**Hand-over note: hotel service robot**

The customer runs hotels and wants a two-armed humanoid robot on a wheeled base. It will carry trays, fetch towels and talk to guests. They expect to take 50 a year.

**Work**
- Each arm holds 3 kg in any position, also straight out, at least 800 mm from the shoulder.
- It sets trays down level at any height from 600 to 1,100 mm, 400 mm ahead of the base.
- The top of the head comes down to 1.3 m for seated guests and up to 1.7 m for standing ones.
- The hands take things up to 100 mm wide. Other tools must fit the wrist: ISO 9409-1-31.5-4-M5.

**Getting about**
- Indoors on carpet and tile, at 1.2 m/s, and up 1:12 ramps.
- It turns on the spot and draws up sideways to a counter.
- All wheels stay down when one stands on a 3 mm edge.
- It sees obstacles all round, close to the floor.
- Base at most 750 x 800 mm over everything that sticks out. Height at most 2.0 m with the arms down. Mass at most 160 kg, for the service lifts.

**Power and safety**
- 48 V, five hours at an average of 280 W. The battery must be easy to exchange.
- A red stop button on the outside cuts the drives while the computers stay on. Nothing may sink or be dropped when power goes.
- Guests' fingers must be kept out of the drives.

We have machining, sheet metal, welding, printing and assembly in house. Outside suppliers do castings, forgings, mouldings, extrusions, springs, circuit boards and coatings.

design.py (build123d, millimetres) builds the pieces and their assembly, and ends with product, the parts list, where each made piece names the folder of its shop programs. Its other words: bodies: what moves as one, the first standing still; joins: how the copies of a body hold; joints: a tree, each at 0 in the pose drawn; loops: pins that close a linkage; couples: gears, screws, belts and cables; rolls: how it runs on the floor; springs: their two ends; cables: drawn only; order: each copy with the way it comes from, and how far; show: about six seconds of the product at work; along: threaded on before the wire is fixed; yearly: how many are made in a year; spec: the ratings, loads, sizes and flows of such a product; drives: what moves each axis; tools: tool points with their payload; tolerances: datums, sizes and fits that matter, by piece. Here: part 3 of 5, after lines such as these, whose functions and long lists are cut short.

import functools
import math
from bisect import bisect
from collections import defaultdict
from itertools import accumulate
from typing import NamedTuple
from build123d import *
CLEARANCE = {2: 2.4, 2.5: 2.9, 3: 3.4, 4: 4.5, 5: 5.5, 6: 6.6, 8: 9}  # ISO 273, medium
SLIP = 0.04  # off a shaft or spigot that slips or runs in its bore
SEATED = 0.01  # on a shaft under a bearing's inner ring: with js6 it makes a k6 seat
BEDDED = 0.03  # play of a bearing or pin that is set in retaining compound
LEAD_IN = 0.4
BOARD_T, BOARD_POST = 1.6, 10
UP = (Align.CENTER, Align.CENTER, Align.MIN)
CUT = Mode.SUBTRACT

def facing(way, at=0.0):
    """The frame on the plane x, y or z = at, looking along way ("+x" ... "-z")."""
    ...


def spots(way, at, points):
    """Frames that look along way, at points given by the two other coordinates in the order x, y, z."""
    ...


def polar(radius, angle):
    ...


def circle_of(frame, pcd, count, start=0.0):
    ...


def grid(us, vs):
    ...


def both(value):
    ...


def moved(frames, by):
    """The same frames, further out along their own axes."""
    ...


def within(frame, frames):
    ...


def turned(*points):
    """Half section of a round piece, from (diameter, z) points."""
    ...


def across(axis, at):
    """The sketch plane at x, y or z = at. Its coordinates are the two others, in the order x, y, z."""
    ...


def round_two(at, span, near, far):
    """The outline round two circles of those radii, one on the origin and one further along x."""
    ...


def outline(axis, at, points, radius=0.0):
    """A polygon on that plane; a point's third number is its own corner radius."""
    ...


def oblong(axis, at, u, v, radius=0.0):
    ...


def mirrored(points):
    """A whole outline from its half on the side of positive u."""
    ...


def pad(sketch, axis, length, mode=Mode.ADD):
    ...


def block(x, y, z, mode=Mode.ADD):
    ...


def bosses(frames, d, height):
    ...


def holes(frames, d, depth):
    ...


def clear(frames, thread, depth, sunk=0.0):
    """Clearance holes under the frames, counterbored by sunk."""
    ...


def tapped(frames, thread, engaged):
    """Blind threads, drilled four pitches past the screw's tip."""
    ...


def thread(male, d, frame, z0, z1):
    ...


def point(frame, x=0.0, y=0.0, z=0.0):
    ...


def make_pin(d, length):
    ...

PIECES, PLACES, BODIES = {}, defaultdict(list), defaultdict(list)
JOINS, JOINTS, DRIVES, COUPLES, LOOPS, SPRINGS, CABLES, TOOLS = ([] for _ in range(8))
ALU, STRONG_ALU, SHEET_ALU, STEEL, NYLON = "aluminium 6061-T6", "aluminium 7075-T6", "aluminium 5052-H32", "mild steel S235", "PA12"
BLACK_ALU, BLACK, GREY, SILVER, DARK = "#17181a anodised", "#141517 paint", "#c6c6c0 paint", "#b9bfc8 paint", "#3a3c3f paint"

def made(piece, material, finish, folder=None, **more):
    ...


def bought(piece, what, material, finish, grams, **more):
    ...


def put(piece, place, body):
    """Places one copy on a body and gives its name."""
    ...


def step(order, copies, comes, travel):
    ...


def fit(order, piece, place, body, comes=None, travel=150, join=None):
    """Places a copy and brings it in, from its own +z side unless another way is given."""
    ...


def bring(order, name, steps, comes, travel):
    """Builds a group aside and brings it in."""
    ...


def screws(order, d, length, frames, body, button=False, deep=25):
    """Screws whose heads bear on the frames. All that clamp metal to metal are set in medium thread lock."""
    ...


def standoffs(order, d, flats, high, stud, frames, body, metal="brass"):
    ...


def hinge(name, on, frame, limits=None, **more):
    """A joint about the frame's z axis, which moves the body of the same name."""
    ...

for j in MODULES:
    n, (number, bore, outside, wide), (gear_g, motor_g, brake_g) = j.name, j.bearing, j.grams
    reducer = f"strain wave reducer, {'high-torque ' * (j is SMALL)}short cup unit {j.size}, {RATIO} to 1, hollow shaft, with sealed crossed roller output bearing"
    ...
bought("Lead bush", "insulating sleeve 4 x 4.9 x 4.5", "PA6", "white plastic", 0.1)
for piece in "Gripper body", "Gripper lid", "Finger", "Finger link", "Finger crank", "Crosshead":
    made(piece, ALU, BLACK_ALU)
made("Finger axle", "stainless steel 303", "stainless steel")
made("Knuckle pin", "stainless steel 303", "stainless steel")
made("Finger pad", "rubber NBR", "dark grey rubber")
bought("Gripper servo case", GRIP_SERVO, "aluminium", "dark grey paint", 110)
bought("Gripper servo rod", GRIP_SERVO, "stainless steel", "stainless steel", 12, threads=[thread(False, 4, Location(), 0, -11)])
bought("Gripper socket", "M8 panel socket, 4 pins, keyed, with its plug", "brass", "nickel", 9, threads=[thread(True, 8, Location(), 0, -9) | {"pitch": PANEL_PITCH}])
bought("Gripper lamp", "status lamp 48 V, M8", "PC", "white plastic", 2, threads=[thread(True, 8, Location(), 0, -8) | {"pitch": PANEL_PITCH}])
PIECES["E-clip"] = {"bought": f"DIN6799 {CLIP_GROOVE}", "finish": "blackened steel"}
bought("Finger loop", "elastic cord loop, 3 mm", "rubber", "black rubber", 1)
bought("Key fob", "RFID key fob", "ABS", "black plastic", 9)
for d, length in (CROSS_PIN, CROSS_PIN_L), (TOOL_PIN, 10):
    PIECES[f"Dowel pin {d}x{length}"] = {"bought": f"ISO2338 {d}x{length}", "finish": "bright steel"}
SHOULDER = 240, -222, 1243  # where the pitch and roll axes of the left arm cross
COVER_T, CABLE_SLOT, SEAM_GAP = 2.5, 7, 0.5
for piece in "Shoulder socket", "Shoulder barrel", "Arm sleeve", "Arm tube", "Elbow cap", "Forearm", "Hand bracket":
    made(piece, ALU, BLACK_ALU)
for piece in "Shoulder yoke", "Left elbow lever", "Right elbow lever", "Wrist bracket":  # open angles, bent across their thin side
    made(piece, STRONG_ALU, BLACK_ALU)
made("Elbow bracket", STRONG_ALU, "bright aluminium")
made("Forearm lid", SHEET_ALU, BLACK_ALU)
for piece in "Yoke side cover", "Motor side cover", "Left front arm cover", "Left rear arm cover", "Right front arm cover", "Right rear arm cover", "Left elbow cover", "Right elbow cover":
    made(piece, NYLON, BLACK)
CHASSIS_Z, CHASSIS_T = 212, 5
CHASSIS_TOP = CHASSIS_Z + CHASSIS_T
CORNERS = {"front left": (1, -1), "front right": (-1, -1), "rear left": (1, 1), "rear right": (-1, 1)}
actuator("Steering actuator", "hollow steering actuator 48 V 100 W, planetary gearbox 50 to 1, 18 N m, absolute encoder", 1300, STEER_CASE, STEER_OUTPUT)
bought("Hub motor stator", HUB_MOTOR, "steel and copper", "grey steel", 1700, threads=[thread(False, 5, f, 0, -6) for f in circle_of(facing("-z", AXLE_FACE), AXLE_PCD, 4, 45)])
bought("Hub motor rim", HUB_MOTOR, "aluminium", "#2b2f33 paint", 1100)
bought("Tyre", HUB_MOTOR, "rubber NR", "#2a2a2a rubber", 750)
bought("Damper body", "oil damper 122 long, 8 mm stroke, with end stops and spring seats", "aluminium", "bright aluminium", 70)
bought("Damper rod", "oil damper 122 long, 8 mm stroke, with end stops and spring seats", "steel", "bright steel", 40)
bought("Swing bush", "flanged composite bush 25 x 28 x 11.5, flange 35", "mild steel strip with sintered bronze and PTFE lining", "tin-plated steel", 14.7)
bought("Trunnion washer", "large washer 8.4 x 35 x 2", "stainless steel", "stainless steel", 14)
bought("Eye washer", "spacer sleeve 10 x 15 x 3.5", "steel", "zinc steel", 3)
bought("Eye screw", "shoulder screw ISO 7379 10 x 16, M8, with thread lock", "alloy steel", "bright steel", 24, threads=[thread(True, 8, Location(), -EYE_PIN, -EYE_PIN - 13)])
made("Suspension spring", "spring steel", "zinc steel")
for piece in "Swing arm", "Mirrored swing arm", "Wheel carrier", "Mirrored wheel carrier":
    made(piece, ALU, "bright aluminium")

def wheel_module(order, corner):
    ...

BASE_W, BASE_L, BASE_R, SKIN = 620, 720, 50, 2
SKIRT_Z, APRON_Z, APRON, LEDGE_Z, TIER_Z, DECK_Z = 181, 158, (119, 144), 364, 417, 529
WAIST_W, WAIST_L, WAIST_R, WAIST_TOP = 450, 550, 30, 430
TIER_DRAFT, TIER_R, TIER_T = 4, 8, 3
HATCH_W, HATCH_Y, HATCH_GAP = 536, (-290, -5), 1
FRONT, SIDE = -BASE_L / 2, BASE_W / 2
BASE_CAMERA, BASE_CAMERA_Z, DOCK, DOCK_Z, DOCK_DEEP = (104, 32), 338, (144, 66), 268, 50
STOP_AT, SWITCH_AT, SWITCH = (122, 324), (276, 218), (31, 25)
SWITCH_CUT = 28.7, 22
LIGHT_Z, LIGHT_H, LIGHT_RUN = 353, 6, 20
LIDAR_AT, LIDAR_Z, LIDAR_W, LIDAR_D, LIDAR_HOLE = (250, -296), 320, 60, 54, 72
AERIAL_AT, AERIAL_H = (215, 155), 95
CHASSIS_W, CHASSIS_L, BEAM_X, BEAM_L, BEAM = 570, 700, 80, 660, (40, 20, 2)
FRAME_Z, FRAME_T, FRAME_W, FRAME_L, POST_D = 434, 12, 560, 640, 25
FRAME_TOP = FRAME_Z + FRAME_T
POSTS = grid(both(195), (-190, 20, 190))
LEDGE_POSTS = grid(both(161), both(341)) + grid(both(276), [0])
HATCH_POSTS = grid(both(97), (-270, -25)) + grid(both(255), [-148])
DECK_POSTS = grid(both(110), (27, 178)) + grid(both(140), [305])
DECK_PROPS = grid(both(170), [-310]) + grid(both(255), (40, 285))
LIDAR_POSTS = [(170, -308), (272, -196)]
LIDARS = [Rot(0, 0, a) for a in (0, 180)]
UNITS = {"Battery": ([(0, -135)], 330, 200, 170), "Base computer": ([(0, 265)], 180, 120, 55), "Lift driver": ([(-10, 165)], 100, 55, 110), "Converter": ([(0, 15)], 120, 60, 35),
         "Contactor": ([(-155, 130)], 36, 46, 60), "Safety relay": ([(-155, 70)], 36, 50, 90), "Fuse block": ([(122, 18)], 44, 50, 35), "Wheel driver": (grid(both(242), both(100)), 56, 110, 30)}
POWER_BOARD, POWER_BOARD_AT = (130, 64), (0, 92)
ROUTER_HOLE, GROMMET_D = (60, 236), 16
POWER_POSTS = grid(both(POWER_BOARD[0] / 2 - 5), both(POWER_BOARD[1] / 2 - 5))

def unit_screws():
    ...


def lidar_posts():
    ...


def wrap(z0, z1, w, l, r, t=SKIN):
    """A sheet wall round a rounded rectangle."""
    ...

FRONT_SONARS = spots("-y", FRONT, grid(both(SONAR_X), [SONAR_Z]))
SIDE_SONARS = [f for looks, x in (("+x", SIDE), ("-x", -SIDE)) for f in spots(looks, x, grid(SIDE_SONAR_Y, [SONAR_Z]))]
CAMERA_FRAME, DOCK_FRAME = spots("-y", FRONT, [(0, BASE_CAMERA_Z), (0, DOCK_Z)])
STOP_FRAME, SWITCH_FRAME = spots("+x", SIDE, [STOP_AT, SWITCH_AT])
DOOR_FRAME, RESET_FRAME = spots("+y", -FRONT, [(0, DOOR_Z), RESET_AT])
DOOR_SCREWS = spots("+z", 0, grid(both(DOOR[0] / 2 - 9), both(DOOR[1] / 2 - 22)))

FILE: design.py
def make_ledge():
    with BuildPart() as ledge:
        with BuildSketch():
            RectangleRounded(BASE_W, BASE_L, BASE_R)
            RectangleRounded(WAIST_W - 12, WAIST_L - 12, WAIST_R - 6, mode=CUT)
            with Locations(*[turn * Pos(*LIDAR_AT) for turn in LIDARS]):
                RectangleRounded(LIDAR_HOLE, LIDAR_HOLE, 3, rotation=45, mode=CUT)
        extrude(amount=SKIN)
        holes(spots("+z", SKIN, LEDGE_POSTS), 6.5, SKIN)
    return ledge.part


def make_waist_band():
    with BuildPart() as band:
        wrap(0, WAIST_TOP - LEDGE_Z, WAIST_W, WAIST_L, WAIST_R)
    return band.part


def tier(inset):
    """The upper tier as a solid, from its lower edge up."""
    with BuildPart() as tub:
        with BuildSketch():
            RectangleRounded(BASE_W - 2 * inset, BASE_L - 2 * inset, BASE_R - inset)
        extrude(amount=DECK_Z - TIER_Z - inset, taper=TIER_DRAFT)
        fillet(tub.faces().sort_by(Axis.Z)[-1].edges(), TIER_R - inset)
    return tub.part


def make_upper_shell():
    top = DECK_Z - TIER_Z
    with BuildPart() as shell:
        add(tier(0))
        add(tier(TIER_T), mode=CUT)
        pad(oblong("z", top - 10, both(HATCH_W / 2), HATCH_Y, 6), "z", 20, CUT)
        pad(oblong("z", top - 10, both(COLUMN_W / 2 + 3.5), (COLUMN_Y[0] - 3.5, COLUMN_Y[1] + 2), COLUMN_R), "z", 20, CUT)
        holes(spots("+z", top, DECK_POSTS), 5.5, TIER_T)
        holes(spots("+z", top, grid(both(AERIAL_AT[0]), [AERIAL_AT[1]])), 8, TIER_T)
        holes(spots("+z", top, [ROUTER_HOLE]), GROMMET_D, TIER_T)
    return shell.part


def make_hatch():
    with BuildPart() as hatch:
        pad(oblong("z", 0, both(HATCH_W / 2 - HATCH_GAP), (HATCH_Y[0] + HATCH_GAP, HATCH_Y[1] - HATCH_GAP), 5), "z", TIER_T)
        clear(spots("+z", TIER_T, HATCH_POSTS), 4, TIER_T)
    return hatch.part


def make_oval_sensor(w, h, rim, deep):
    """A sonar or camera behind an oval face, which stands on z = 0."""
    with BuildPart() as sensor:
        with BuildSketch():
            SlotOverall(w, h)
        extrude(amount=1.2)
        with BuildSketch():
            SlotOverall(w - rim - 0.2, h - rim - 0.2)
        extrude(amount=-deep)
    return sensor.part


def make_camera_glass():
    with BuildPart() as glass:
        with BuildSketch():
            SlotOverall(BASE_CAMERA[0] - 12, BASE_CAMERA[1] - 10)
        extrude(amount=1)
        holes([Pos(x, 0, 1) for x in (-26, 0, 26)], 10, 0.4)
    return glass.part


def make_dock_recess():
    """The flared mouth of the charging dock, bonded behind the skirt."""
    w, h = DOCK
    with BuildPart() as mouth:
        for grow, deep, mode in (2.5, DOCK_DEEP + 2.5, Mode.ADD), (0, DOCK_DEEP, CUT):
            with BuildSketch():
                Rectangle(w + 2 * grow, h + 2 * grow)
            with BuildSketch(Plane.XY.offset(-deep)):
                Rectangle(0.55 * w + 2 * grow, 0.4 * h + 2 * grow)
            loft(mode=mode)
        with BuildSketch():
            Rectangle(w + 20, h + 20)
            Rectangle(w, h, mode=CUT)
        extrude(amount=-2.5)
        holes([Pos(0, 0, -DOCK_DEEP)], 16.1, 2.5)
    return mouth.part


def make_stop_button():
    with BuildPart() as button:
        revolve(turned((0, -48), (22, -48), (22, 0), (36, 0), (36, 3), (40, 5), (37, 24), (33, 27), (0, 28)), Axis.Z)
    return button.part


def make_main_switch():
    (w, h), (x, y) = SWITCH, (SWITCH_CUT[0] / 2 - 0.25, SWITCH_CUT[1] / 2 - 0.15)
    with BuildPart() as switch:
        block(both(w / 2), both(h / 2), (0, 2))
        block(both(x), both(y), (-17, 0))
        pad(outline("y", -5, mirrored([(x, -SKIN), (x + 0.7, -SKIN), (x, -11)])), "y", 10)  # snap wedges
        pad(outline("y", -7, [(-10, 2), (10, 2), (10, 6), (0, 3)]), "y", 14)
    return switch.part


def make_corner_light():
    """About the middle of a corner's radius."""
    with BuildPart() as strip:
        for r, mode in (BASE_R + 1.5, Mode.ADD), (BASE_R, CUT):
            pad(outline("z", 0, [(-LIGHT_RUN, -LIGHT_RUN, 0), (r, -LIGHT_RUN, 0), (r, r, r), (-LIGHT_RUN, r, 0)]), "z", LIGHT_H, mode)
    return strip.part


LIDAR_SCREWS = circle_of(facing("-z"), 60, 2)


def make_lidar():
    with BuildPart() as lidar:
        with BuildSketch():
            RectangleRounded(LIDAR_W, LIDAR_W, 5, rotation=45)
        extrude(amount=42)
        revolve(turned((0, 42), (LIDAR_D + 3, 42), (LIDAR_D + 3, 54), (LIDAR_D, 54), (LIDAR_D, 92), (LIDAR_D - 6, 95), (0, 95)), Axis.Z)
        tapped(LIDAR_SCREWS, 4, 6)
    return lidar.part


def make_lidar_shelf():
    (x0, y0), (x1, y1) = [(x - LIDAR_AT[0], y - LIDAR_AT[1]) for x, y in LIDAR_POSTS]
    with BuildPart() as shelf:
        pad(outline("z", 0, [(x0 - 10, y0 - 12), (0, -42), (42, -8), (x1 + 12, y1 + 10), (x1 - 12, y1 + 10), (x0 - 10, y0 + 10)], 6), "z", 3)
        clear(spots("+z", 3, [(x0, y0), (x1, y1)]) + LIDAR_SCREWS, 4, 3)
    return shelf.part


def make_rod_aerial():
    with BuildPart() as aerial:
        revolve(turned((0, -12), (7.9, -12), (7.9, 0), (14, 0), (14, 4), (11, 10), (8, AERIAL_H - 2), (5, AERIAL_H), (0, AERIAL_H)), Axis.Z)
    return aerial.part


def make_flat_board(w, l):
    with BuildPart() as board:
        with BuildSketch():
            RectangleRounded(w, l, 3)
            with GridLocations(w - 10, l - 10, 2, 2):
                Circle(1.6, mode=CUT)
        extrude(amount=BOARD_T)
    return board.part


made("Chassis plate", STEEL, DARK)
made("Chassis beam", STEEL, DARK)
made("Tier post", "free-cutting steel 11SMnPb30", "zinc steel")
for piece in "Skirt", "Ledge", "Waist band", "Toe guard", "Hatch", "Service door":
    made(piece, SHEET_ALU, GREY)
made("Lidar shelf", SHEET_ALU, BLACK_ALU)
made("Upper shell", "ABS", GREY)
made("Dock recess", NYLON, DARK)
made("Power board", "FR4", "green")
bought("Battery", "lithium iron phosphate battery 48 V 30 Ah, 1440 Wh, with protection board, thermistor and 60 A fuse", "steel case", "#23456e paint", 14000)
bought("Base computer", "navigation computer 24 V 35 W with IMU, CAN and network switch", "aluminium", BLACK_ALU, 1300)
bought("Lift driver", "servo driver 48 V, 12 A, 30 A peak, with brake output and safe torque off", "aluminium", DARK, 600)
bought("Converter", "DC-DC converter 48 V to 24 V, 15 A", "aluminium", "bright aluminium", 450)
bought("Contactor", "DC contactor 48 V 100 A, 24 V coil with diode, with precharge resistor", "PA6", "black plastic", 380)
bought("Fuse block", "fuse block 58 V with cover, blade fuses 10 A and 20 A", "PA6", "black plastic", 90)
bought("Safety relay", "two-channel safety relay 24 V with manual reset", "PA6", "yellow plastic", 180)
bought("Wheel driver", "two-axis servo driver 48 V, 2 x 10 A, 25 A peak, CAN, with brake output", "aluminium", "bright aluminium", 320)
bought("Front sonar", "ultrasonic sensor 24 V, oval face", "ABS", "#12181c plastic", 14)
bought("Side sonar", "ultrasonic sensor 24 V, oval face, white", "ABS", "white plastic", 14)
bought("Base camera", "depth camera 5 V 2 W, USB, in an oval bezel", "aluminium", "#d8dadc paint", 90)
bought("Camera glass", "depth camera 5 V 2 W, USB, in an oval bezel", "glass", "#14202c plastic", 5)
bought("Charging socket", "charging socket 58 V 15 A, 16 mm", "brass", "black plastic", 25)
bought("Stop button", "low emergency stop button for a 22 mm hole, head 40 x 28, twist release, two NC contacts", "PA6", "#d0202a plastic", 60)
bought("Main switch", "rectangular rocker switch 31 x 25, cut-out 28.5 x 22, 2-pole, 16 A at 60 V DC", "PA6", "black plastic", 14)
bought("Reset button", "panel push button 16 mm, 1 NO, 24 V", "PA6", "#1c4fa0 plastic", 9)
PIECES["Clinch nut"] = {"bought": "CLINCH M4", "finish": "zinc steel"}
bought("Corner light", "LED light strip 24 V 1 W, self-adhesive", "silicone", "#fff6c8 plastic", 3)
bought("Lidar", "2D lidar scanner 24 V 3 W, 270 degrees", "PC", "#101418 plastic", 190, threads=[thread(False, 4, f, 0, -8) for f in LIDAR_SCREWS])
bought("Rod aerial", "Wi-Fi rod aerial, panel mount", "ABS", "white plastic", 12)
for piece, size in ("Stop button nut", "M22x1.5"), ("Aerial nut", "M8x0.75"), ("Panel nut", "M16x1"):
    bought(piece, f"panel nut {size}", "PA6", "black plastic", 2)
PIECES["Stop button"]["threads"] = [{"male": True, "d": 22, "pitch": 1.5, "from": [0, 0, 0], "to": [0, 0, -48]}]
PIECES["Stop button nut"]["threads"] = [{"male": False, "d": 22, "pitch": 1.5, "from": [0, 0, 0], "to": [0, 0, 6]}]
for piece, male, z in ("Charging socket", True, -14), ("Reset button", True, -25), ("Panel nut", False, 4):
    PIECES[piece]["threads"] = [{"male": male, "d": 16, "pitch": 1, "from": [0, 0, 0], "to": [0, 0, z]}]
PIECES["Rod aerial"]["threads"] = [{"male": True, "d": 7.9, "pitch": 0.75, "from": [0, 0, 0], "to": [0, 0, -12]}]
PIECES["Aerial nut"]["threads"] = [{"male": False, "d": 7.9, "pitch": 0.75, "from": [0, 0, 0], "to": [0, 0, 3]}]


def lower_base(order):
    steps, top = [], lambda points, z: spots("+z", z, points)
    plate = fit(steps, "Chassis plate", Pos(0, 0, CHASSIS_Z), "base")
    for x in both(BEAM_X):
        fit(steps, "Chassis beam", Pos(x, 0, CHASSIS_Z - BEAM[0] / 2), "base", (0, 0, -1), 50, (plate, "weld"))  # stitch fillets
    order += steps
    for corner in CORNERS:
        wheel_module(order, corner)
    step(order, [put("Tier post", f, "base") for f in top(POSTS, CHASSIS_TOP)], (0, 0, 1), 100)
    screws(order, 8, 20, spots("-z", CHASSIS_Z, POSTS), "base")
    for piece, (places, *_) in UNITS.items():
        step(order, [put(piece, f, "base") for f in top(places, CHASSIS_TOP)], (0, 0, 1), 230)
    screws(order, 4, 8, top(unit_screws(), CHASSIS_TOP + 3), "base")
    board = Pos(*POWER_BOARD_AT, CHASSIS_TOP)
    standoffs(order, 3, 5, BOARD_POST, 6, within(board, top(POWER_POSTS, 0)), "base")
    fit(order, "Power board", board * Pos(0, 0, BOARD_POST), "base", travel=230)
    screws(order, 3, 8, within(board, top(POWER_POSTS, BOARD_POST + BOARD_T)), "base", button=True)
    standoffs(order, 4, 7, LIDAR_Z - 3 - CHASSIS_TOP, 8, top(lidar_posts(), CHASSIS_TOP), "base", "steel")
    for k, turn in enumerate(LIDARS):
        steps, at = [], turn * Pos(*LIDAR_AT, LIDAR_Z)
        fit(steps, "Lidar shelf", at * Pos(0, 0, -3), "base")
        fit(steps, "Lidar", at, "base", travel=30)
        screws(steps, 4, 8, within(at, moved(LIDAR_SCREWS, 3)), "base")
        bring(order, f"lidar {k + 1}", steps, (0, 0, 1), 130)
    screws(order, 4, 10, top(lidar_posts(), LIDAR_Z), "base", button=True)
    standoffs(order, 5, 8, LEDGE_Z - SKIN - CHASSIS_TOP, 8, top(LEDGE_POSTS, CHASSIS_TOP), "base", "steel")
    steps = []
    skirt = fit(steps, "Skirt", Location(), "base")
    for frame in within(DOOR_FRAME, DOOR_SCREWS):
        fit(steps, "Clinch nut", frame * facing("-z", -SKIN), "base", travel=10, join=(skirt, "press"))
    ledge = fit(steps, "Ledge", Pos(0, 0, LEDGE_Z - SKIN), "base", travel=20, join=(skirt, "weld"))  # TIG, ground flush
    fit(steps, "Waist band", Pos(0, 0, LEDGE_Z), "base", travel=20, join=(ledge, "weld"))
    fit(steps, "Toe guard", Location(), "base", (0, 0, -1), 50, (skirt, "weld"))
    for piece, frames in ("Front sonar", FRONT_SONARS), ("Side sonar", SIDE_SONARS):
        for frame in frames:
            fit(steps, piece, frame, "base", travel=40, join=(skirt, "glue"))
    camera = put("Base camera", CAMERA_FRAME, "base"), put("Camera glass", CAMERA_FRAME * Pos(0, 0, 1.2), "base")
    step(steps, camera, (0, -1, 0), 50)
    JOINS.append([camera[0], skirt, "glue"])
    fit(steps, "Dock recess", DOCK_FRAME * Pos(0, 0, -SKIN), "base", (0, 1, 0), 30, (skirt, "glue"))
    fit(steps, "Charging socket", DOCK_FRAME * Pos(0, 0, -SKIN - DOCK_DEEP), "base", travel=90)
    fit(steps, "Panel nut", DOCK_FRAME * facing("-z", -SKIN - DOCK_DEEP - 2.5), "base", travel=30)
    fit(steps, "Reset button", RESET_FRAME, "base", travel=40)
    fit(steps, "Panel nut", RESET_FRAME * facing("-z", -SKIN), "base", travel=40)
    fit(steps, "Stop button", STOP_FRAME, "base", travel=70)
    fit(steps, "Stop button nut", STOP_FRAME * Pos(0, 0, -SKIN - 6), "base", (-1, 0, 0), 60)
    fit(steps, "Main switch", SWITCH_FRAME, "base", travel=40, join=(skirt, "snap"))
    for k, (sx, sy) in enumerate(((1, 1), (-1, 1), (-1, -1), (1, -1))):
        fit(steps, "Corner light", Pos(sx * (SIDE - BASE_R), sy * (BASE_L / 2 - BASE_R), LIGHT_Z) * Rot(0, 0, 90 * k), "base", (sx * 0.7071, sy * 0.7071, 0), 30, (skirt, "glue"))
    bring(order, "lower shell", steps, (0, 0, 1), 300)
    screws(order, 5, 10, top(LEDGE_POSTS, LEDGE_Z), "base", button=True)


def close_base(order):
    """The last cover: the belt can be set again, and the fuses changed, through it."""
    fit(order, "Service door", DOOR_FRAME, "base", travel=30)
    screws(order, 4, 8, within(DOOR_FRAME, moved(DOOR_SCREWS, SKIN)), "base", button=True)


# ---------------------------------------------------------------- lift column, about the base's origin
COLUMN_W, COLUMN_Y, COLUMN_R, COLUMN_T, COLUMN_TOP, COLUMN_SEAM = 232, (40, 165), 18, 1.5, 1437, 122
OPENING_W, OPENING_TOP, SIDE_SLOT_Y, SIDE_SLOT_Z, GUARD_Y, GUARD_Z = 88, 1395, (92, 102), (595, 1371), (60, 146), (676, 783)
CAP_H, CAP_BAND, PLINTH_H = 54, 30, 22
LIFT_RANGE, LEAD = (-340, 160), 10
SPINE_X, SPINE_Y, RAIL_X, RAIL_Z, RAIL_PITCH = COLUMN_W / 2 - COLUMN_T, (132, 162), 62, (630, 1430), 60
SPINE_L, HEAD_T = COLUMN_TOP - FRAME_TOP, 12
SPINE = [(36, 154, 3), (36, SPINE_Y[0], 2), (SPINE_X - 8, SPINE_Y[0], 3), (SPINE_X - 8, 106, 1), (SPINE_X, 106, 1), (SPINE_X, 146, 4), (SPINE_X - 16, SPINE_Y[1], 4)]
SPINE_VOID = [(53, 143, 3), (86, 143, 3), (86, 155, 3), (53, 155, 3)]
SPINE_SCREWS = [(-44.5, 140), (44.5, 140), (-44.5, 154), (44.5, 154), (-98, 143), (98, 143)]
RAIL_SCREWS = [RAIL_Z[0] + 10 + RAIL_PITCH * k for k in range(14)]
CARRIAGE_Z, CARRIAGE_H, CARRIAGE_W, CARRIAGE_T, BLOCK_Z, BLOCK_H = 1120, 270, 170, 12, 95, 30
CARRIAGE_Y = SPINE_Y[0] - BLOCK_H
BLOCK_HOLES, BLOCK_SUNK = grid(both(16), both(18)), 1
BLOCK_SCREWS = [(x + u, z + v) for x, z in grid(both(RAIL_X), both(BLOCK_Z)) for u, v in BLOCK_HOLES]
SCREW_Y, NUT_Z, NUT_BRACKET_H, NUT_PCD, SCREW_FROM = 125, -20, 40, 47, FRAME_TOP + 34
NUT_SCREWS = [Pos(*polar(NUT_PCD / 2, a)) * facing("-z") for a in (45, 135, 225, 315)]
NUT_BRACKET_SCREWS = grid(both(22), (20, 33))
SUPPORT_W, SUPPORT_T, SUPPORT_SCREWS, FLOAT = 52, 15, circle_of(Location(), 50, 4, 45), 0.5  # FK15
BELT_SPAN, BELT_ANGLE, BELT_SLIDE, PULLEY_Z = 87.1, 215, 5, FRAME_Z - 33  # HTD 5M belt, 350 long
SCREW_PULLEY, SERVO_PULLEY, HUB_Z, KEY_L = (40, 12), (30, 14), 24, 20  # teeth and bore
KEYS = {12: (4, 2.5), 14: (5, 3)}  # DIN 6885: a shaft's key and the depth of its keyway
SERVO_W, SERVO_H, SERVO_PCD, SERVO_PILOT, SERVO_PLATE_T = 60, 150, 70, 50, 5  # 60 mm servo flange
BELT_FRAME = Pos(0, SCREW_Y) * Rot(0, 0, BELT_ANGLE)
SERVO_AT = point(BELT_FRAME, BELT_SPAN)[:2]
LIFT_SERVO_SCREWS = circle_of(Location(), SERVO_PCD, 4, 45)
TENSION_SCREWS = within(Rot(0, 0, BELT_ANGLE), spots("-z", 0, grid([0], both(55))))
BELT_GUARD_SCREWS = spots("-z", 0, grid([BELT_SPAN / 2], both(40)))
FIN_X, FIN_T, FIN_H, FIN_Z, FIN_FROM = 28, 10, 210, CARRIAGE_Z - 20, SHOULDER[1] + 72
FIN_SCREWS = grid(both(FIN_X + FIN_T / 2), (-92, -50, 50, 92))
BUFFER_AT, BUFFER_H, STOP_POST_H, LIMIT_LEAD_AT = (18, CARRIAGE_Y - 10), 15, 180, (-75, 126)
FRONT_SCREW_Y, REAR_SCREW_Y, COVER_SCREW_Z = 113, 138, (570, 860, 1410)
DUST_W, DUST_Y, DUST_T = 50, 50, 5
DUST_FOOT_W, DUST_FOOT_T, PLINTH_ROOM = 58, 3.5, 1  # the strip's foot on the plinth, and its room as it passes the head plate
DUST_SCREWS = grid(both(15), [COLUMN_TOP + HEAD_T / 2])
SHROUD_Z, SHROUD_Y = (945, 1050), (30, 155)
SHROUD_SCREW_Z = 1006, 1042
SHROUD = [(FIN_X + FIN_T + SKIN, SHROUD_Y[0] - 28, 0), (FIN_X + FIN_T + SKIN, SHROUD_Y[0], 3), (COLUMN_W / 2 + 8, SHROUD_Y[0], 20), (COLUMN_W / 2 + 8, SHROUD_Y[1], 0)]  # its outer face, with the bends' radii
LIMITS = [spots("-y", SPINE_Y[0], [(-95, 651)])[0] * Rot(0, 0, 180), spots("-y", SPINE_Y[0], [(95, 1409)])[0]]  # they trip 2 mm past the lift's range
LIMIT_SCREWS = [Pos(0, v) for v in (-12, 0)]
STOP_LEAD_AT, STOP_BOX, STOP_BOX_T, STOP_BOX_Z = (-69.5, 149), (54, 72, 64), 3, 1100  # the rear stop's lead runs down in a chamber of the spine
REAR_STOP = spots("+y", SPINE_Y[1], [(STOP_LEAD_AT[0], STOP_BOX_Z)])[0]
STOP_BOX_SCREWS = grid(both(21), both(30))
RISER_Y, RISER_CLAMP_Z, LOOP_Y, FIN_CLAMP_Z = 118.5, (700, 1060), 68, 1062
ROUTER_W, ROUTER_Y, ROUTER_T, ROUTER_AERIAL, ROUTER_PITCH = 226, (-8, 160), 36, (30, 138), 68
CAP_SCREWS = grid(both(70), [75])

def make_frame_plate():
    """The upper plate of the chassis, which carries the column."""
    top = lambda points: spots("+z", FRAME_T, points)
    with BuildPart() as plate:
        pad(oblong("z", 0, both(FRAME_W / 2), both(FRAME_L / 2), 40), "z", FRAME_T)
        pad(oblong("z", 0, both(183), (-245, -33), 12), "z", FRAME_T, CUT)  # the battery lifts out here
        pad(oblong("z", 0, both(170), (215, 285), 20), "z", FRAME_T, CUT)
        pad(oblong("z", 0, (66, 106), (96, 131), 6), "z", FRAME_T, CUT)  # cables
        pad(oblong("z", 0, *[(at - SERVO_W / 2 - 3, at + SERVO_W / 2 + BELT_SLIDE + 1) for at in SERVO_AT], 5), "z", FRAME_T, CUT)
        holes(top([(0, SCREW_Y)]), 34, FRAME_T)
        holes(top([LIMIT_LEAD_AT, STOP_LEAD_AT]), 12, FRAME_T)
        clear(top(POSTS + SPINE_SCREWS), 8, FRAME_T)
        clear(top([BUFFER_AT]), 6, FRAME_T)
        holes(top(grid(both(AERIAL_AT[0]), [AERIAL_AT[1]])), 20, FRAME_T)
        holes(top(HATCH_POSTS + DECK_POSTS + DECK_PROPS) + within(BELT_FRAME, BELT_GUARD_SCREWS), 4, FRAME_T)
        holes(within(Pos(0, SCREW_Y, FRAME_T), SUPPORT_SCREWS), 5, FRAME_T)
        holes(within(Pos(*SERVO_AT), TENSION_SCREWS), 6, FRAME_T)
    return plate.part


def cover_screws(y):
    return [f for looks, x in (("+x", SPINE_X), ("-x", -SPINE_X)) for f in spots(looks, x, grid([y], COVER_SCREW_Z))]


GUARD_SCREWS = spots("+x", SPINE_X, grid([FRONT_SCREW_Y], (GUARD_Z[0] + 15, GUARD_Z[1] - 15))) + spots("-x", -SPINE_X, grid([FRONT_SCREW_Y], (GUARD_Z[0] + 15, GUARD_Z[1] - 15)))


def make_spine():
    down = Pos(0, 0, -FRAME_TOP)
    with BuildPart() as spine:
        pad(outline("z", 0, mirrored(SPINE)), "z", SPINE_L)
        for sign in both(1):
            pad(outline("z", 0, [(sign * x, y, r) for x, y, r in SPINE_VOID]), "z", SPINE_L, CUT)
        tapped(spots("-z", 0, SPINE_SCREWS), 8, 18)
        tapped(spots("+z", SPINE_L, SPINE_SCREWS[2:]), 6, 13)
        holes(within(down, spots("-y", SPINE_Y[0], grid(both(RAIL_X), RAIL_SCREWS))), 5, 11)
        holes(within(down, cover_screws(FRONT_SCREW_Y) + GUARD_SCREWS), 4, 8)
        tapped(within(down, cover_screws(REAR_SCREW_Y)), 4, 7)
        tapped([down * switch * f for switch in LIMITS for f in LIMIT_SCREWS], 3, 7)
        tapped(within(down * REAR_STOP, spots("+z", 0, STOP_BOX_SCREWS)), 4, 10)
        holes([down * REAR_STOP], 12, 8)  # the rear stop's lead
    return spine.part


def make_rail():
    """Profile rail 20. It stands along z with its seat on y = 0."""
    with BuildPart() as rail:
        pad(outline("z", 0, mirrored([(10, 0), (10, -5), (7.5, -8), (7.5, -11), (10, -14), (10, -16.5), (9, -17.5)])), "z", RAIL_Z[1] - RAIL_Z[0])
        frames = spots("-y", -17.5, grid([0], [z - RAIL_Z[0] for z in RAIL_SCREWS]))
        holes(frames, 6, 17.5)
        holes(frames, 9.5, 8.5)
    return rail.part


def make_rail_block():
    with BuildPart() as carriage:
        pad(outline("z", -38.75, mirrored([(10.05, -17.6), (10.05, -13.9), (7.6, -10.9), (7.6, -8.1), (10.05, -5.1), (10.05, -4.6), (22, -4.6), (22, -BLOCK_H)])), "z", 77.5)
        holes(spots("-y", -BLOCK_H, BLOCK_HOLES), 5, 6)
    return carriage.part


def make_carriage_plate():
    """Its back face lies on y = 0."""
    front = lambda points: spots("-y", -CARRIAGE_T, points)
    with BuildPart() as plate:
        pad(oblong("y", -CARRIAGE_T, both(CARRIAGE_W / 2 + 2), both(CARRIAGE_H / 2), 6), "y", CARRIAGE_T)
        pad(oblong("y", -CARRIAGE_T, both(20), (45, 110), 12), "y", CARRIAGE_T, CUT)
        pad(oblong("y", -CARRIAGE_T, both(20), (-110, -45), 12), "y", CARRIAGE_T, CUT)
        clear(front(BLOCK_SCREWS), 5, CARRIAGE_T, BLOCK_SUNK)
        clear(front([(x, NUT_Z + z) for x, z in NUT_BRACKET_SCREWS]), 5, CARRIAGE_T, 5)
        clear(within(Pos(0, 0, FIN_Z - CARRIAGE_Z), spots("+y", 0, FIN_SCREWS)), 5, CARRIAGE_T, 5)
    return plate.part


def make_nut_bracket():
    """About the screw's axis; the nut's flange seats on z = 0."""
    face = CARRIAGE_Y - SCREW_Y
    with BuildPart() as bracket:
        pad(oblong("z", 0, both(33), (face, 24), 3), "z", NUT_BRACKET_H)
        holes([Pos(0, 0, NUT_BRACKET_H)], 36, NUT_BRACKET_H)
        tapped(NUT_SCREWS, 6, 10)
        tapped(spots("-y", face, NUT_BRACKET_SCREWS), 5, 9)
    return bracket.part


def make_ball_nut():
    with BuildPart() as nut:
        revolve(turned((20.1, -10), (58, -10), (58, 0), (36 - SLIP, 0), (36 - SLIP, 40), (35, 41), (20.1, 41)), Axis.Z)
        block(both(30), (22, 30), (-10, 0), CUT)
        block(both(30), (-22, -30), (-10, 0), CUT)
        clear(moved(NUT_SCREWS, 10), 6, 10)
    return nut.part


def key_outline(shaft, z):
    """A round-ended key's seat on the +x side of a shaft, about the height z."""
    wide, deep = KEYS[shaft]
    with BuildSketch(across("x", shaft / 2 - deep)) as seat:
        with Locations((0, z)):
            SlotOverall(KEY_L, wide, rotation=90)
    return seat.sketch


def make_key(shaft):
    with BuildPart() as key:
        pad(key_outline(shaft, 0), "x", KEYS[shaft][0])
    return key.part


def make_ball_screw():
    """Its shoulder on the fixed bearing lies on z = 0."""
    top, tail, journal = COLUMN_TOP - SCREW_FROM + 2 + FLOAT, PULLEY_Z - SCREW_FROM, SCREW_PULLEY[1]
    seat, end = TOP_BEARING[1] + SEATED, top + 10
    with BuildPart() as screw:
        revolve(turned((0, tail), (journal, tail), (journal, -48), (15, -48), (15, 0), (20, 0), (20, top), (seat, top), (seat, end - LEAD_IN), (seat - 2 * LEAD_IN, end), (0, end)), Axis.Z)
        pad(key_outline(journal, tail + HUB_Z - 8), "x", 5, CUT)
    return screw.part


def make_support_housing():
    """Flanged fixed support with a pair of angular contact bearings; it stands on z = 0, and is tightened with the nut run down to it."""
    with BuildPart() as support:
        pad(oblong("z", 0, both(SUPPORT_W / 2), both(SUPPORT_W / 2), 4), "z", SUPPORT_T)
        bosses([Location()], 40, 32)
        holes([Pos(0, 0, 32)], 24.1, 32)
        clear(moved(SUPPORT_SCREWS, SUPPORT_T), 5, SUPPORT_T)
    return support.part


def make_lift_servo_case():
    with BuildPart() as servo:
        pad(oblong("z", 0, both(SERVO_W / 2), both(SERVO_W / 2), 4), "z", SERVO_H)
        for x, y in grid(both(1), both(1)):
            block((x * 20, x * 31), (y * 20, y * 31), (8, SERVO_H), CUT)
        bosses([facing("-z")], SERVO_PILOT - SLIP, 3)
        holes([facing("-z", -3)], 14.1, 60)
        clear(moved(LIFT_SERVO_SCREWS, 8), 5, 8)
    return servo.part


def make_lift_servo_shaft():
    with BuildPart() as shaft:
        add(Pos(0, 0, -30) * make_pin(SERVO_PULLEY[1], 86))
        pad(key_outline(SERVO_PULLEY[1], PULLEY_Z - FRAME_Z + HUB_Z - 8), "x", 5, CUT)
    return shaft.part


def make_servo_plate():
    """Slides under the frame plate to tension the belt."""
    with BuildPart() as plate:
        with BuildSketch() as plan:
            RectangleRounded(SERVO_W + 6, SERVO_W + 6, 6)
            RectangleRounded(28, 130, 8, rotation=BELT_ANGLE)
            Circle(SERVO_PILOT / 2 + 0.25, mode=CUT)
            with Locations(*[(f * Pos(1, 0)).position for f in TENSION_SCREWS]):
                SlotCenterToCenter(BELT_SLIDE + 2, CLEARANCE[6], rotation=BELT_ANGLE, mode=CUT)
        extrude(plan.sketch, SERVO_PLATE_T)
        holes(moved(LIFT_SERVO_SCREWS, SERVO_PLATE_T), 5, SERVO_PLATE_T)
    return plate.part


def tip_d(teeth):
    return round(5 * teeth / math.pi - 1.14, 1)


def set_screws(shaft):
    """One on the key and one a quarter turn from it, with the frames on their tips."""
    wide, deep = KEYS[shaft]
    return [Pos(0, 0, HUB_Z) * f for f in (facing("+x", shaft / 2 + wide - deep), facing("-y", -shaft / 2))]


def make_pulley(teeth, bore):
    tips, (wide, deep) = tip_d(teeth), KEYS[bore]
    with BuildPart() as pulley:
        revolve(turned((bore + 0.02, 0), (tips + 4.4, 0), (tips + 4.4, 1.5), (tips, 1.5), (tips, 18.5), (tips + 4.4, 18.5), (tips + 4.4, 20), (32, 20), (32, 28), (bore + 0.02, 28)), Axis.Z)
        block((0, bore / 2 + wide - deep + 0.3), both(wide / 2 + 0.01), (0, 28), CUT)
        holes(moved(set_screws(bore), 12), 5, 13)
    return pulley.part


def make_lift_belt():
    with BuildPart() as belt:
        for grow, mode in (1.8, Mode.ADD), (0, CUT):
            pad(round_two(0, BELT_SPAN, tip_d(SCREW_PULLEY[0]) / 2 + grow, tip_d(SERVO_PULLEY[0]) / 2 + grow), "z", 15, mode)
    return belt.part


def make_belt_guard():
    """Hangs under z = 0 and keeps fingers and cables from the belt."""
    floor, radii = PULLEY_Z - FRAME_Z - 6.5, [tip_d(teeth) / 2 + 7 for teeth, _ in (SCREW_PULLEY, SERVO_PULLEY)]
    with BuildPart() as guard:
        pad(round_two(floor, BELT_SPAN, *radii), "z", -floor - 9)
        bosses(BELT_GUARD_SCREWS, 14, -floor)
        pad(round_two(floor + 2.5, BELT_SPAN, *[r - 2.5 for r in radii]), "z", -floor - 11.5, CUT)
        clear(moved(BELT_GUARD_SCREWS, -floor), 4, -floor, -floor - 4)
    return guard.part


def make_stop_post():
    with BuildPart() as post:
        Cylinder(6, STOP_POST_H, align=UP)
        tapped([facing("-z")], 6, 13)
        tapped([Pos(0, 0, STOP_POST_H)], 4, 10)
    return post.part


def make_cable_clamp():
    """Stands on z = 0; the cables pass along y."""
    with BuildPart() as clamp:
        pad(oblong("y", -6, both(10.3), (0, 10.5), 1), "y", 12)
        pad(oblong("y", -6, both(9), (1, 9), 2), "y", 12, CUT)
    return clamp.part


def column_plan(z, inset):
    return oblong("z", z, both(COLUMN_W / 2 - inset), (COLUMN_Y[0] + inset, COLUMN_Y[1] - inset), COLUMN_R - inset)


def make_head_plate():
    with BuildPart() as plate:
        pad(column_plan(0, COLUMN_T + 0.5), "z", HEAD_T)
        block(both(DUST_FOOT_W / 2 + PLINTH_ROOM), (0, DUST_Y + DUST_T), (0, HEAD_T), CUT)
        tapped(within(Pos(0, 0, -COLUMN_TOP), spots("-y", DUST_Y + DUST_T, DUST_SCREWS)), 4, 7)
        holes([Pos(0, SCREW_Y, HEAD_T)], 32 + BEDDED, HEAD_T - 2)  # bearing 6002 floats here, under a ring of the cap
        holes([Pos(0, SCREW_Y, HEAD_T)], 28, HEAD_T)
        clear(spots("+z", HEAD_T, SPINE_SCREWS[2:]), 6, HEAD_T)
        holes(spots("+z", HEAD_T, CAP_SCREWS + [BUFFER_AT]), 4, HEAD_T)
    return plate.part


def make_fin():
    """Lies flat: x is the robot's y, from the torso back to the carriage."""
    long = CARRIAGE_Y - CARRIAGE_T - FIN_FROM
    with BuildPart() as fin:
        pad(oblong("z", 0, (0, long), both(FIN_H / 2), 3), "z", FIN_T)
        window = [(40, -60, 25), (130, -60, 25), (130, -11, 6), (long - 8, -11, 9), (long - 8, 11, 9), (130, 11, 6), (130, 60, 25), (40, 60, 25)]
        pad(outline("z", 0, window), "z", FIN_T, CUT)  # the cables pass the dust strip in its slot
        for looks, x in ("-x", 0), ("+x", long):
            tapped(spots(looks, x, [(z, FIN_T / 2) for _, z in FIN_SCREWS[:4]]), 5, 12)
        holes(spots("+z", FIN_T, [(SHROUD_Y[0] - FIN_FROM - 16, z - FIN_Z) for z in SHROUD_SCREW_Z]), 4, FIN_T)
    return fin.part


def make_left_shroud():
    """It reaches from the fin round the column's side."""
    (x0, y0, _), (_, y1, tight), (x1, _, wide), (_, y2, _) = SHROUD
    with BuildPart() as shroud:
        pad(outline("z", SHROUD_Z[0], [(x0 - SKIN, y0, 0), (x0, y0, 0), (x0, y1, tight), (x1, y1, wide + SKIN), (x1, y2, 0), (x1 - SKIN, y2, 0), (x1 - SKIN, y1 + SKIN, wide), (x0 - SKIN, y1 + SKIN, tight + SKIN)]), "z", SHROUD_Z[1] - SHROUD_Z[0])
        clear(spots("+x", x0, grid([SHROUD_Y[0] - 16], SHROUD_SCREW_Z)), 4, SKIN)
    return shroud.part


def make_right_shroud():
    return mirror(make_left_shroud(), Plane.YZ)


def column_wall(y0, y1):
    pad(column_plan(DECK_Z + 2, 0), "z", COLUMN_TOP + HEAD_T - DECK_Z - 2)
    pad(column_plan(FRAME_TOP, COLUMN_T), "z", SPINE_L + HEAD_T, CUT)
    block(both(COLUMN_W), (y0, y1), (0, 2 * COLUMN_TOP), CUT)


def make_column_front():
    with BuildPart() as cover:
        column_wall(COLUMN_SEAM, 2 * COLUMN_SEAM)
        pad(outline("y", 0, mirrored([(OPENING_W / 2, DECK_Z, 0), (OPENING_W / 2, OPENING_TOP, 24)])), "y", COLUMN_Y[0] + 5, CUT)
        pad(oblong("x", -COLUMN_W, SIDE_SLOT_Y, SIDE_SLOT_Z, 3), "x", 2 * COLUMN_W, CUT)
        clear(moved(cover_screws(FRONT_SCREW_Y) + GUARD_SCREWS, COLUMN_T), 4, COLUMN_T)
    return cover.part


def make_column_rear():
    with BuildPart() as cover:
        column_wall(0, COLUMN_SEAM + SEAM_GAP)
        clear(moved(cover_screws(REAR_SCREW_Y), COLUMN_T), 4, COLUMN_T)
        x, w, l = STOP_LEAD_AT[0], STOP_BOX[0] / 2 + 0.5, STOP_BOX[1] / 2 + 0.5
        pad(oblong("y", SPINE_Y[1], (x - w, x + w), (STOP_BOX_Z - l, STOP_BOX_Z + l), 6.5), "y", 10, CUT)
    return cover.part


def make_dust_strip():
    """Lies flat; y is the robot's z."""
    with BuildPart() as strip:
        pad(oblong("z", 0, both(DUST_W / 2), (DECK_Z + 5, COLUMN_TOP + HEAD_T), 3), "z", DUST_T)
        holes(spots("+z", DUST_T, DUST_SCREWS), 5, DUST_T)
    return strip.part


def make_column_guard():
    with BuildPart() as guard:
        pad(oblong("z", 0, GUARD_Y, both((GUARD_Z[1] - GUARD_Z[0]) / 2), 4), "z", COLUMN_T)
        clear(spots("+z", COLUMN_T, grid([FRONT_SCREW_Y], both((GUARD_Z[1] - GUARD_Z[0]) / 2 - 15))), 4, COLUMN_T)
    return guard.part


def make_brush_strip():
    with BuildPart() as brush:
        Box(2, SIDE_SLOT_Y[1] - SIDE_SLOT_Y[0] + 6, SIDE_SLOT_Z[1] - SIDE_SLOT_Z[0] + 10)
    return brush.part


def make_plinth():
    with BuildPart() as plinth:
        pad(column_plan(0, -7), "z", PLINTH_H)
        for x, y in DECK_POSTS[:4]:
            pad(outline("z", 0, [(x - 24 * math.copysign(1, x), y + math.copysign(12, 100 - y), 0), (x - 24 * math.copysign(1, x), y - math.copysign(7, 100 - y), 5), (x + 7 * math.copysign(1, x), y - math.copysign(7, 100 - y), 5), (x + 7 * math.copysign(1, x), y + math.copysign(24, 100 - y), 0)]), "z", 4)
        pad(column_plan(0, -3.5), "z", PLINTH_H, CUT)
        block(both(OPENING_W / 2), (0, COLUMN_Y[0]), (4, PLINTH_H), CUT)
        block(both(DUST_FOOT_W / 2), (COLUMN_Y[0] - 5, DUST_Y), (0, 4))
        pad(oblong("z", 0, both(DUST_FOOT_W / 2), (DUST_Y - DUST_FOOT_T, DUST_Y + DUST_T + DUST_FOOT_T), 2), "z", 14)
        block(both(DUST_W / 2 + 0.5), (DUST_Y - 0.4, DUST_Y + DUST_T + 0.4), (4, 14), CUT)  # the dust strip stands here
        clear(spots("+z", 4, DECK_POSTS[:4]), 4, 4)
    return plinth.part


def make_stop_box():
    """Stands on the spine, at z = 0, and reaches out through the rear cover."""
    w, l, h = STOP_BOX
    with BuildPart() as box:
        pad(oblong("z", 0, both(w / 2), both(l / 2), 6), "z", h)
        pad(oblong("z", 0, both(w / 2 - STOP_BOX_T), both(l / 2 - STOP_BOX_T), 3), "z", h - STOP_BOX_T, CUT)
        bosses(spots("+z", 0, STOP_BOX_SCREWS), 11, h - 1)
        holes([Pos(0, 0, h)], 22.3, STOP_BOX_T)
        clear(spots("+z", h, STOP_BOX_SCREWS), 4, h, h - 6)
    return box.part


def make_column_cap():
    with BuildPart() as cap:
        loft([column_plan(0, -3), column_plan(CAP_BAND, -3), column_plan(CAP_H, 12)], ruled=True)
        loft([column_plan(0, -0.4), column_plan(CAP_BAND - 1, -0.4), column_plan(CAP_H - 3, 13)], ruled=True, mode=CUT)
        bosses(spots("+z", HEAD_T, CAP_SCREWS), 13, CAP_H - HEAD_T - 1)
        bosses([Pos(0, SCREW_Y, HEAD_T)], 34, CAP_H - HEAD_T - 1)
        holes([Pos(0, SCREW_Y) * facing("-z", HEAD_T)], 28, CAP_H - HEAD_T - 3)
        block(both(3), (SCREW_Y - 20, SCREW_Y), (HEAD_T, HEAD_T + 6), CUT)
        clear(spots("+z", CAP_H, CAP_SCREWS), 4, CAP_H, CAP_H - HEAD_T - 4)
    return cap.part


def make_router():
    """A wedge with four flat aerials along its back."""
    wide, high = ROUTER_AERIAL
    with BuildPart() as router:
        pad(outline("x", -ROUTER_W / 2, [(ROUTER_Y[0], 13, 1), (ROUTER_Y[0] + 45, 3, 0), (ROUTER_Y[1], 10, 3), (ROUTER_Y[1], ROUTER_T + 8, 3), (ROUTER_Y[0], 17, 1)]), "x", ROUTER_W)
        pad(oblong("z", 0, both(80), (60, 140), 10), "z", 12)
        for k in -1.5, -0.5, 0.5, 1.5:
            pad(oblong("y", ROUTER_Y[1] - 8, (k * ROUTER_PITCH - wide / 2, k * ROUTER_PITCH + wide / 2), (ROUTER_T, ROUTER_T + high + 18), 4), "y", 7)
    return router.part


def make_buffer():
    with BuildPart() as buffer:
        revolve(turned((0, -10), (4, -10), (4, 0), (15, 0), (15, BUFFER_H - 1), (13, BUFFER_H), (0, BUFFER_H)), Axis.Z)
    return buffer.part


def make_limit_switch():
    """An inductive switch that looks along -x at a rail block's steel, 2 mm away; it stands on z = 0."""
    with BuildPart() as switch:
        pad(oblong("z", 0, both(9), both(18), 1), "z", 18)
        clear(moved(LIMIT_SCREWS, 18), 3, 18)
    return switch.part


for piece in "Frame plate", "Head plate", "Carriage plate", "Nut bracket":
    made(piece, ALU, BLACK_ALU)
made("Spine", "aluminium 6063-T6", BLACK_ALU)
for piece in "Fin", "Dust strip":
    made(piece, ALU, GREY)
made("Servo plate", STEEL, "zinc steel")
made("Stop post", "free-cutting steel 11SMnPb30", "zinc steel")
made("Belt guard", NYLON, BLACK)
for piece in "Column front", "Column rear", "Column guard", "Left shroud", "Right shroud":
    made(piece, SHEET_ALU, GREY)
made("Plinth", NYLON, GREY)
made("Column cap", NYLON, "#222426 paint")
made("Stop box", NYLON, "#e0b010 paint")
RAIL = "profile rail 20, 800 long, with two standard carriage blocks, 17.8 kN"
bought("Rail", RAIL, "hardened steel", "bright steel", 1770)
bought("Rail block", RAIL, "hardened steel", "bright steel", 300, threads=[thread(False, 5, f, 0, -6) for f in spots("-y", -BLOCK_H, BLOCK_HOLES)])
BALL_SCREW = "ball screw and nut 20 x 10, thread 960 long, machined ends"
bought("Ball screw", BALL_SCREW, "hardened steel", "bright steel", 2350)
bought("Ball nut", BALL_SCREW, "hardened steel", "bright steel", 340)
SUPPORT = "flanged screw support FK15, paired angular contact bearings 7002 with lock nut"
bought("Support bearing housing", SUPPORT, "steel", "blackened steel", 330)
bought("Support bearing inner ring", SUPPORT, "bearing steel", "bright steel", 70)
TOP_BEARING = 6002, 15, 32, 9
for ring in "outer", "inner":
    PIECES[f"Top bearing {ring} ring"] = {"bought": "BEARING 6002", "finish": "bright steel"}
LIFT_SERVO = "servo motor 60 frame, 48 V 400 W, 1.27 N m, 3000 rpm, brake 1.5 N m, multi-turn absolute encoder"
bought("Lift servo case", LIFT_SERVO, "aluminium", BLACK_ALU, 1650)
bought("Lift servo shaft", LIFT_SERVO, "steel", "bright steel", 108)
for name, (teeth, bore), grams in ("Screw", SCREW_PULLEY, 170), ("Servo", SERVO_PULLEY, 95):
    bought(f"{name} pulley", f"timing pulley HTD 5M, {teeth} teeth, 15 mm belt, bore {bore}, keyway", "aluminium", "bright aluminium", grams, threads=[thread(False, 5, f, 0.3, 7) for f in set_screws(bore)])
    bought(f"{name} key", f"parallel key DIN 6885 A {KEYS[bore][0]} x {KEYS[bore][0]} x {KEY_L}", "steel C45", "bright steel", 3)
PIECES["Set screw M5x6"] = {"bought": "ISO4026 M5x6", "finish": "blackened steel"}
PIECES["Washer M6"] = {"bought": "ISO7089 M6", "finish": "stainless steel"}
bought("Lift belt", "timing belt HTD 5M, 5 mm pitch, 15 wide, 350 long", "rubber CR", "black rubber", 20)
bought("Rubber buffer", "rubber buffer 15 x 15, one M4 stud 10 mm", "rubber NR", "black rubber", 7, threads=[thread(True, 4, Location(), 0, -10)])
bought("Cable clamp", "self-adhesive cable clamp, 18 x 8 clear", "PA6", "black plastic", 1)
bought("Limit switch", "inductive limit switch 18 x 18 x 36, 24 V, NC, 5 mm range", "PBT", "black plastic", 15)
bought("Brush strip", "self-adhesive brush strip, 16 wide", "PA6", "black plastic", 20)
bought("Router", "Wi-Fi router 24 V 12 W with four flat aerials", "ABS", "white plastic", 420)


def column(order):
    """The lift on its frame plate."""
    steps, moving, ahead, up, down = [], [], (0, -1, 0), (0, 0, 1), (0, 0, -1)
    fit(steps, "Frame plate", Pos(0, 0, FRAME_Z), "base")
    support = put("Support bearing housing", Pos(0, SCREW_Y, FRAME_TOP), "base"), put("Support bearing inner ring", Pos(0, SCREW_Y, FRAME_TOP - 10), "lift screw")
    step(steps, support, up, 40)
    screws(steps, 5, 25, within(Pos(0, SCREW_Y, FRAME_TOP + SUPPORT_T), SUPPORT_SCREWS), "base")
    motor, seat = [], Pos(*SERVO_AT, FRAME_Z)
    fit(motor, "Servo plate", seat * Pos(0, 0, -SERVO_PLATE_T), "base")
    servo = put("Lift servo case", seat, "base"), put("Lift servo shaft", seat, "lift servo")
    step(motor, servo, up, 60)
    screws(motor, 5, 14, within(seat, moved(LIFT_SERVO_SCREWS, 8)), "base")
    bring(steps, "lift servo", motor, down, 180)
    step(steps, [put("Washer M6", f, "base") for f in within(seat, moved(TENSION_SCREWS, SERVO_PLATE_T))], down, 20)
    screws(steps, 6, 16, within(seat, moved(TENSION_SCREWS, SERVO_PLATE_T + 1.6)), "base")
    fit(steps, "Stop post", Pos(*BUFFER_AT, FRAME_TOP), "base", travel=20)
    screws(steps, 6, 25, spots("-z", FRAME_Z, [BUFFER_AT]), "base")
    fit(steps, "Rubber buffer", Pos(*BUFFER_AT, FRAME_TOP + STOP_POST_H), "base", travel=20)
    spine = []
    extrusion = fit(spine, "Spine", Pos(0, 0, FRAME_TOP), "base")
    middle = Pos(0, CARRIAGE_Y, CARRIAGE_Z)
    for x in both(RAIL_X):
        rail = [put("Rail", Pos(x, SPINE_Y[0], RAIL_Z[0]), "base")]
        step(spine, rail + [put("Rail block", Pos(x, SPINE_Y[0], CARRIAGE_Z + z), "lift") for z in both(BLOCK_Z)], ahead, 60)
    for covered in False, True:
        screws(spine, 5, 20, spots("-y", SPINE_Y[0] - 9, grid(both(RAIL_X), [z for z in RAIL_SCREWS if (abs(abs(z - CARRIAGE_Z) - BLOCK_Z) < 45) == covered])), "base")
    spine[-1]["aside"] = {f"Rail block-{k + 1}": [0, 0, 90 if k % 2 else -90] for k in range(4)}
    for frame in LIMITS:
        fit(spine, "Limit switch", frame, "base", travel=50)
        screws(spine, 3, 25, within(frame, moved(LIMIT_SCREWS, 18)), "base")
    for frame in spots("-x", SPINE_X - 8, grid([RISER_Y], RISER_CLAMP_Z)):
        fit(spine, "Cable clamp", frame, "base", ahead, 40, (extrusion, "glue"))
    bring(steps, "spine", spine, up, 60)
    screws(steps, 8, 30, spots("-z", FRAME_Z, SPINE_SCREWS), "base")
    nut = Pos(0, SCREW_Y, CARRIAGE_Z + NUT_Z)
    drive = put("Ball screw", Pos(0, SCREW_Y, SCREW_FROM), "lift screw"), put("Ball nut", nut, "lift")
    moving.append({"put": list(drive)})
    fit(moving, "Nut bracket", nut, "lift", up, 400)
    screws(moving, 6, 20, within(nut, moved(NUT_SCREWS, 10)), "lift")
    bring(steps, "ball screw", moving, up, 1060)
    JOINS.append([drive[0], support[1], "press"])  # and drawn against its shoulder by the support's lock nut
    column_head(steps)
    pulleys = []
    for name, at, (_, bore), shaft in ("Screw", (0, SCREW_Y), SCREW_PULLEY, drive[0]), ("Servo", SERVO_AT, SERVO_PULLEY, servo[1]):
        hub, body = Pos(*at, PULLEY_Z), f"lift {name.lower()}"
        fit(steps, f"{name} key", hub * Pos(0, 0, HUB_Z - 8), body, (1, 0, 0), 12, (shaft, "press"))
        pulleys.append(fit(steps, f"{name} pulley", hub, body, down, 50))
        for frame in within(hub, moved(set_screws(bore), 6)):
            fit(steps, "Set screw M5x6", frame, body, travel=16)
    belt = put("Lift belt", Pos(0, 0, PULLEY_Z + 2.5) * BELT_FRAME, "base")
    steps.append({"put": [belt], "in_place": "wound"})  # slipped over the flanges with the servo slid in
    fit(steps, "Belt guard", Pos(0, 0, FRAME_Z) * BELT_FRAME, "base", down, 50)
    screws(steps, 4, 12, within(Pos(0, 0, FRAME_Z) * BELT_FRAME, moved(BELT_GUARD_SCREWS, 4)), "base")
    bring(order, "lift", steps, up, 100)
    screws(order, 8, 25, spots("+z", FRAME_TOP, POSTS), "base")
    JOINTS.append({"name": "lift", "type": "slide", "on": "base", "moves": "lift", "at": point(middle), "axis": [0, 0, 1], "range": list(LIFT_RANGE)})
    hinge("lift screw", "base", Pos(0, SCREW_Y, SCREW_FROM))
    hinge("lift servo", "base", Pos(*SERVO_AT, FRAME_TOP))
    COUPLES.append({"follows": "lift screw", "drive": "lift", "ratio": -360 / LEAD, "between": list(drive), "unit": True})
    COUPLES.append({"follows": "lift servo", "drive": "lift screw", "between": pulleys[::-1], "belt": belt})
    DRIVES.append({"joint": "lift", "by": list(servo), "rated": 900, "peak": 2200, "speed": 200, "brake": True})


def upper_base(order):
    """The shell and the plinth go down over the bare column."""
    steps, up = [], (0, 0, 1)
    high = DECK_Z - TIER_T - FRAME_TOP
    standoffs(order, 4, 7, high, 8, spots("+z", FRAME_TOP, HATCH_POSTS + DECK_POSTS), "base", "steel")
    standoffs(order, 4, 7, high - BUFFER_H, 8, spots("+z", FRAME_TOP, DECK_PROPS), "base", "steel")
    step(order, [put("Rubber buffer", f, "base") for f in spots("+z", FRAME_TOP + high - BUFFER_H, DECK_PROPS)], up, 25)
    shell = fit(steps, "Upper shell", Pos(0, 0, TIER_Z), "base")
    fit(steps, "Grommet", Pos(*ROUTER_HOLE) * facing("-z", DECK_Z), "base", up, 20, (shell, "snap"))
    for x in both(AERIAL_AT[0]):
        fit(steps, "Rod aerial", Pos(x, AERIAL_AT[1], DECK_Z), "base", travel=30)
        fit(steps, "Aerial nut", Pos(x, AERIAL_AT[1], DECK_Z - TIER_T - 3), "base", (0, 0, -1), 20)
    bring(order, "upper shell", steps, up, 1060)
    order.append({"put": [put("Plinth", Pos(0, 0, DECK_Z), "base")], "path": [[0, 0, PLINTH_H], [0, -DUST_FOOT_T - PLINTH_ROOM, 0], [0, 0, 920]]})
    fit(order, "Hatch", Pos(0, 0, DECK_Z - TIER_T), "base", travel=30)
    screws(order, 4, 10, spots("+z", DECK_Z, HATCH_POSTS + DECK_POSTS[4:]), "base", button=True)
    screws(order, 4, 16, spots("+z", DECK_Z + 4, DECK_POSTS[:4]), "base", button=True)


def carriage(order):
    steps, middle, ahead = [], Pos(0, CARRIAGE_Y, CARRIAGE_Z), (0, -1, 0)
    fit(steps, "Carriage plate", middle, "lift")
    for x in FIN_X, -FIN_X - FIN_T:
        fit(steps, "Fin", Pos(0, FIN_FROM, FIN_Z) * facing("+x", x), "lift", ahead, 40)
    screws(steps, 5, 16, within(Pos(0, CARRIAGE_Y, FIN_Z), spots("+y", -5, FIN_SCREWS)), "lift")
    fit(steps, "Cable clamp", Pos(0, LOOP_Y, FIN_CLAMP_Z) * facing("+x", FIN_X + FIN_T), "lift", travel=20, join=("Fin-1", "glue"))
    bring(order, "carriage", steps, ahead, 100)
    screws(order, 5, 16, within(middle, spots("-y", BLOCK_SUNK - CARRIAGE_T, BLOCK_SCREWS)), "lift")
    screws(order, 5, 16, within(middle, spots("-y", 5 - CARRIAGE_T, [(x, NUT_Z + z) for x, z in NUT_BRACKET_SCREWS])), "lift")


def column_head(order):
    steps, up = [], (0, 0, 1)
    fit(steps, "Head plate", Pos(0, 0, COLUMN_TOP), "base")
    fit(steps, "Rubber buffer", Pos(*BUFFER_AT) * facing("-z", COLUMN_TOP), "base", travel=20)
    bring(order, "head plate", steps, up, 60)
    screws(order, 6, 25, spots("+z", COLUMN_TOP + HEAD_T, SPINE_SCREWS[2:]), "base")
    rings = [put(f"Top bearing {ring} ring", Pos(0, SCREW_Y, COLUMN_TOP + 2 + FLOAT), body) for ring, body in (("outer", "base"), ("inner", "lift screw"))]
    step(order, rings, up, 30)
    JOINS.append([rings[1], "Ball screw-1", "press"])  # by its inner ring, with the screw's bare tail on an anvil


def dust_strip(order):
    fit(order, "Dust strip", facing("-y", DUST_Y + DUST_T), "base", (0, 0, 1), 930)
    screws(order, 4, 12, spots("-y", DUST_Y, DUST_SCREWS), "base", button=True)


def close_column(order):
    """The covers go on and come off with the torso in place."""
    steps, lifted = [], [0, 0, PLINTH_H]
    front = fit(steps, "Column front", Location(), "base")
    for sign in both(1):
        fit(steps, "Brush strip", Pos(sign * (SPINE_X - 1), sum(SIDE_SLOT_Y) / 2, sum(SIDE_SLOT_Z) / 2), "base", (-sign, 0, 0), 20, (front, "glue"))
    order += [{"group": "column front", "steps": steps}, {"put": ["@column front"], "path": [lifted, [0, -85, 0], [0, 0, 1050]]}]
    order.append({"put": [put("Column rear", Location(), "base")], "path": [lifted, [0, 70, 0]]})
    screws(order, 4, 8, moved(cover_screws(FRONT_SCREW_Y) + cover_screws(REAR_SCREW_Y), COLUMN_T), "base", button=True)
    stop, face = [], REAR_STOP * Pos(0, 0, STOP_BOX[2])
    fit(stop, "Stop box", REAR_STOP, "base")
    fit(stop, "Stop button", face, "base", travel=70)
    fit(stop, "Stop button nut", face * Pos(0, 0, -STOP_BOX_T - 6), "base", (0, -1, 0), 60)
    bring(order, "rear stop", stop, (0, 1, 0), 100)
    screws(order, 4, 16, within(REAR_STOP, spots("+z", 6, STOP_BOX_SCREWS)), "base", deep=60)
    for sign in both(1):
        fit(order, "Column guard", Pos(0, 0, sum(GUARD_Z) / 2) * facing("+x", sign * (COLUMN_W + COLUMN_T) / 2 - COLUMN_T / 2), "base", (sign, 0, 0), 20)
    screws(order, 4, 10, moved(GUARD_SCREWS, 2 * COLUMN_T), "base", button=True)
    for sign, side in (1, "Left"), (-1, "Right"):
        fit(order, f"{side} shroud", Location(), "lift", (sign, 0, 0), 110)
        screws(order, 4, 10, spots("+x" if sign > 0 else "-x", sign * (FIN_X + FIN_T + SKIN), grid([SHROUD_Y[0] - 16], SHROUD_SCREW_Z)), "lift", button=True)
    cap = fit(order, "Column cap", Pos(0, 0, COLUMN_TOP), "base", travel=40)
    screws(order, 4, 12, spots("+z", COLUMN_TOP + HEAD_T + 4, CAP_SCREWS), "base")
    fit(order, "Router", Pos(0, 0, COLUMN_TOP + CAP_H), "base", travel=30, join=(cap, "glue"))  # on reclosable tape
# ---------------------------------------------------------------- torso, about the middle of the shoulder line
TORSO = Pos(0, *SHOULDER[1:])
# Half sections from the breastbone round to the spine: z, then (x, y) of each crease.
TORSO_LOW = [(-312, (60, -105), (140, -54), (154, -14), (154, 72), (124, 88)), (-284, (78, -116), (160, -50), (168, -14), (168, 74), (136, 92)),
             (-108, (101, -120), (170, -60), (174, -12), (174, 74), (140, 92)), (-32, (82, -122), (171, -75), (174, -12), (174, 74), (140, 92))]

TORSO_TOP = [TORSO_LOW[-1], (6, (83, -110), (171, -73), (174, -12), (174, 72), (140, 90)), (36, (84, -94), (171, -64), (174, -12), (174, 63), (140, 82)),
             (58, (85, -68), (171, -46), (174, -10), (174, 45), (140, 62)), (72, (86, -40), (171, -24), (174, -6), (174, 24), (140, 36)), (77, (86, -22), (171, -10), (174, -1), (174, 10), (140, 20))]
SHELL_T, TORSO_X, TORSO_BACK, TRAY_H = 3, 174, 76, 12
COLLAR_SEAM = [(82, -32), (171, 6), (200, 6)]
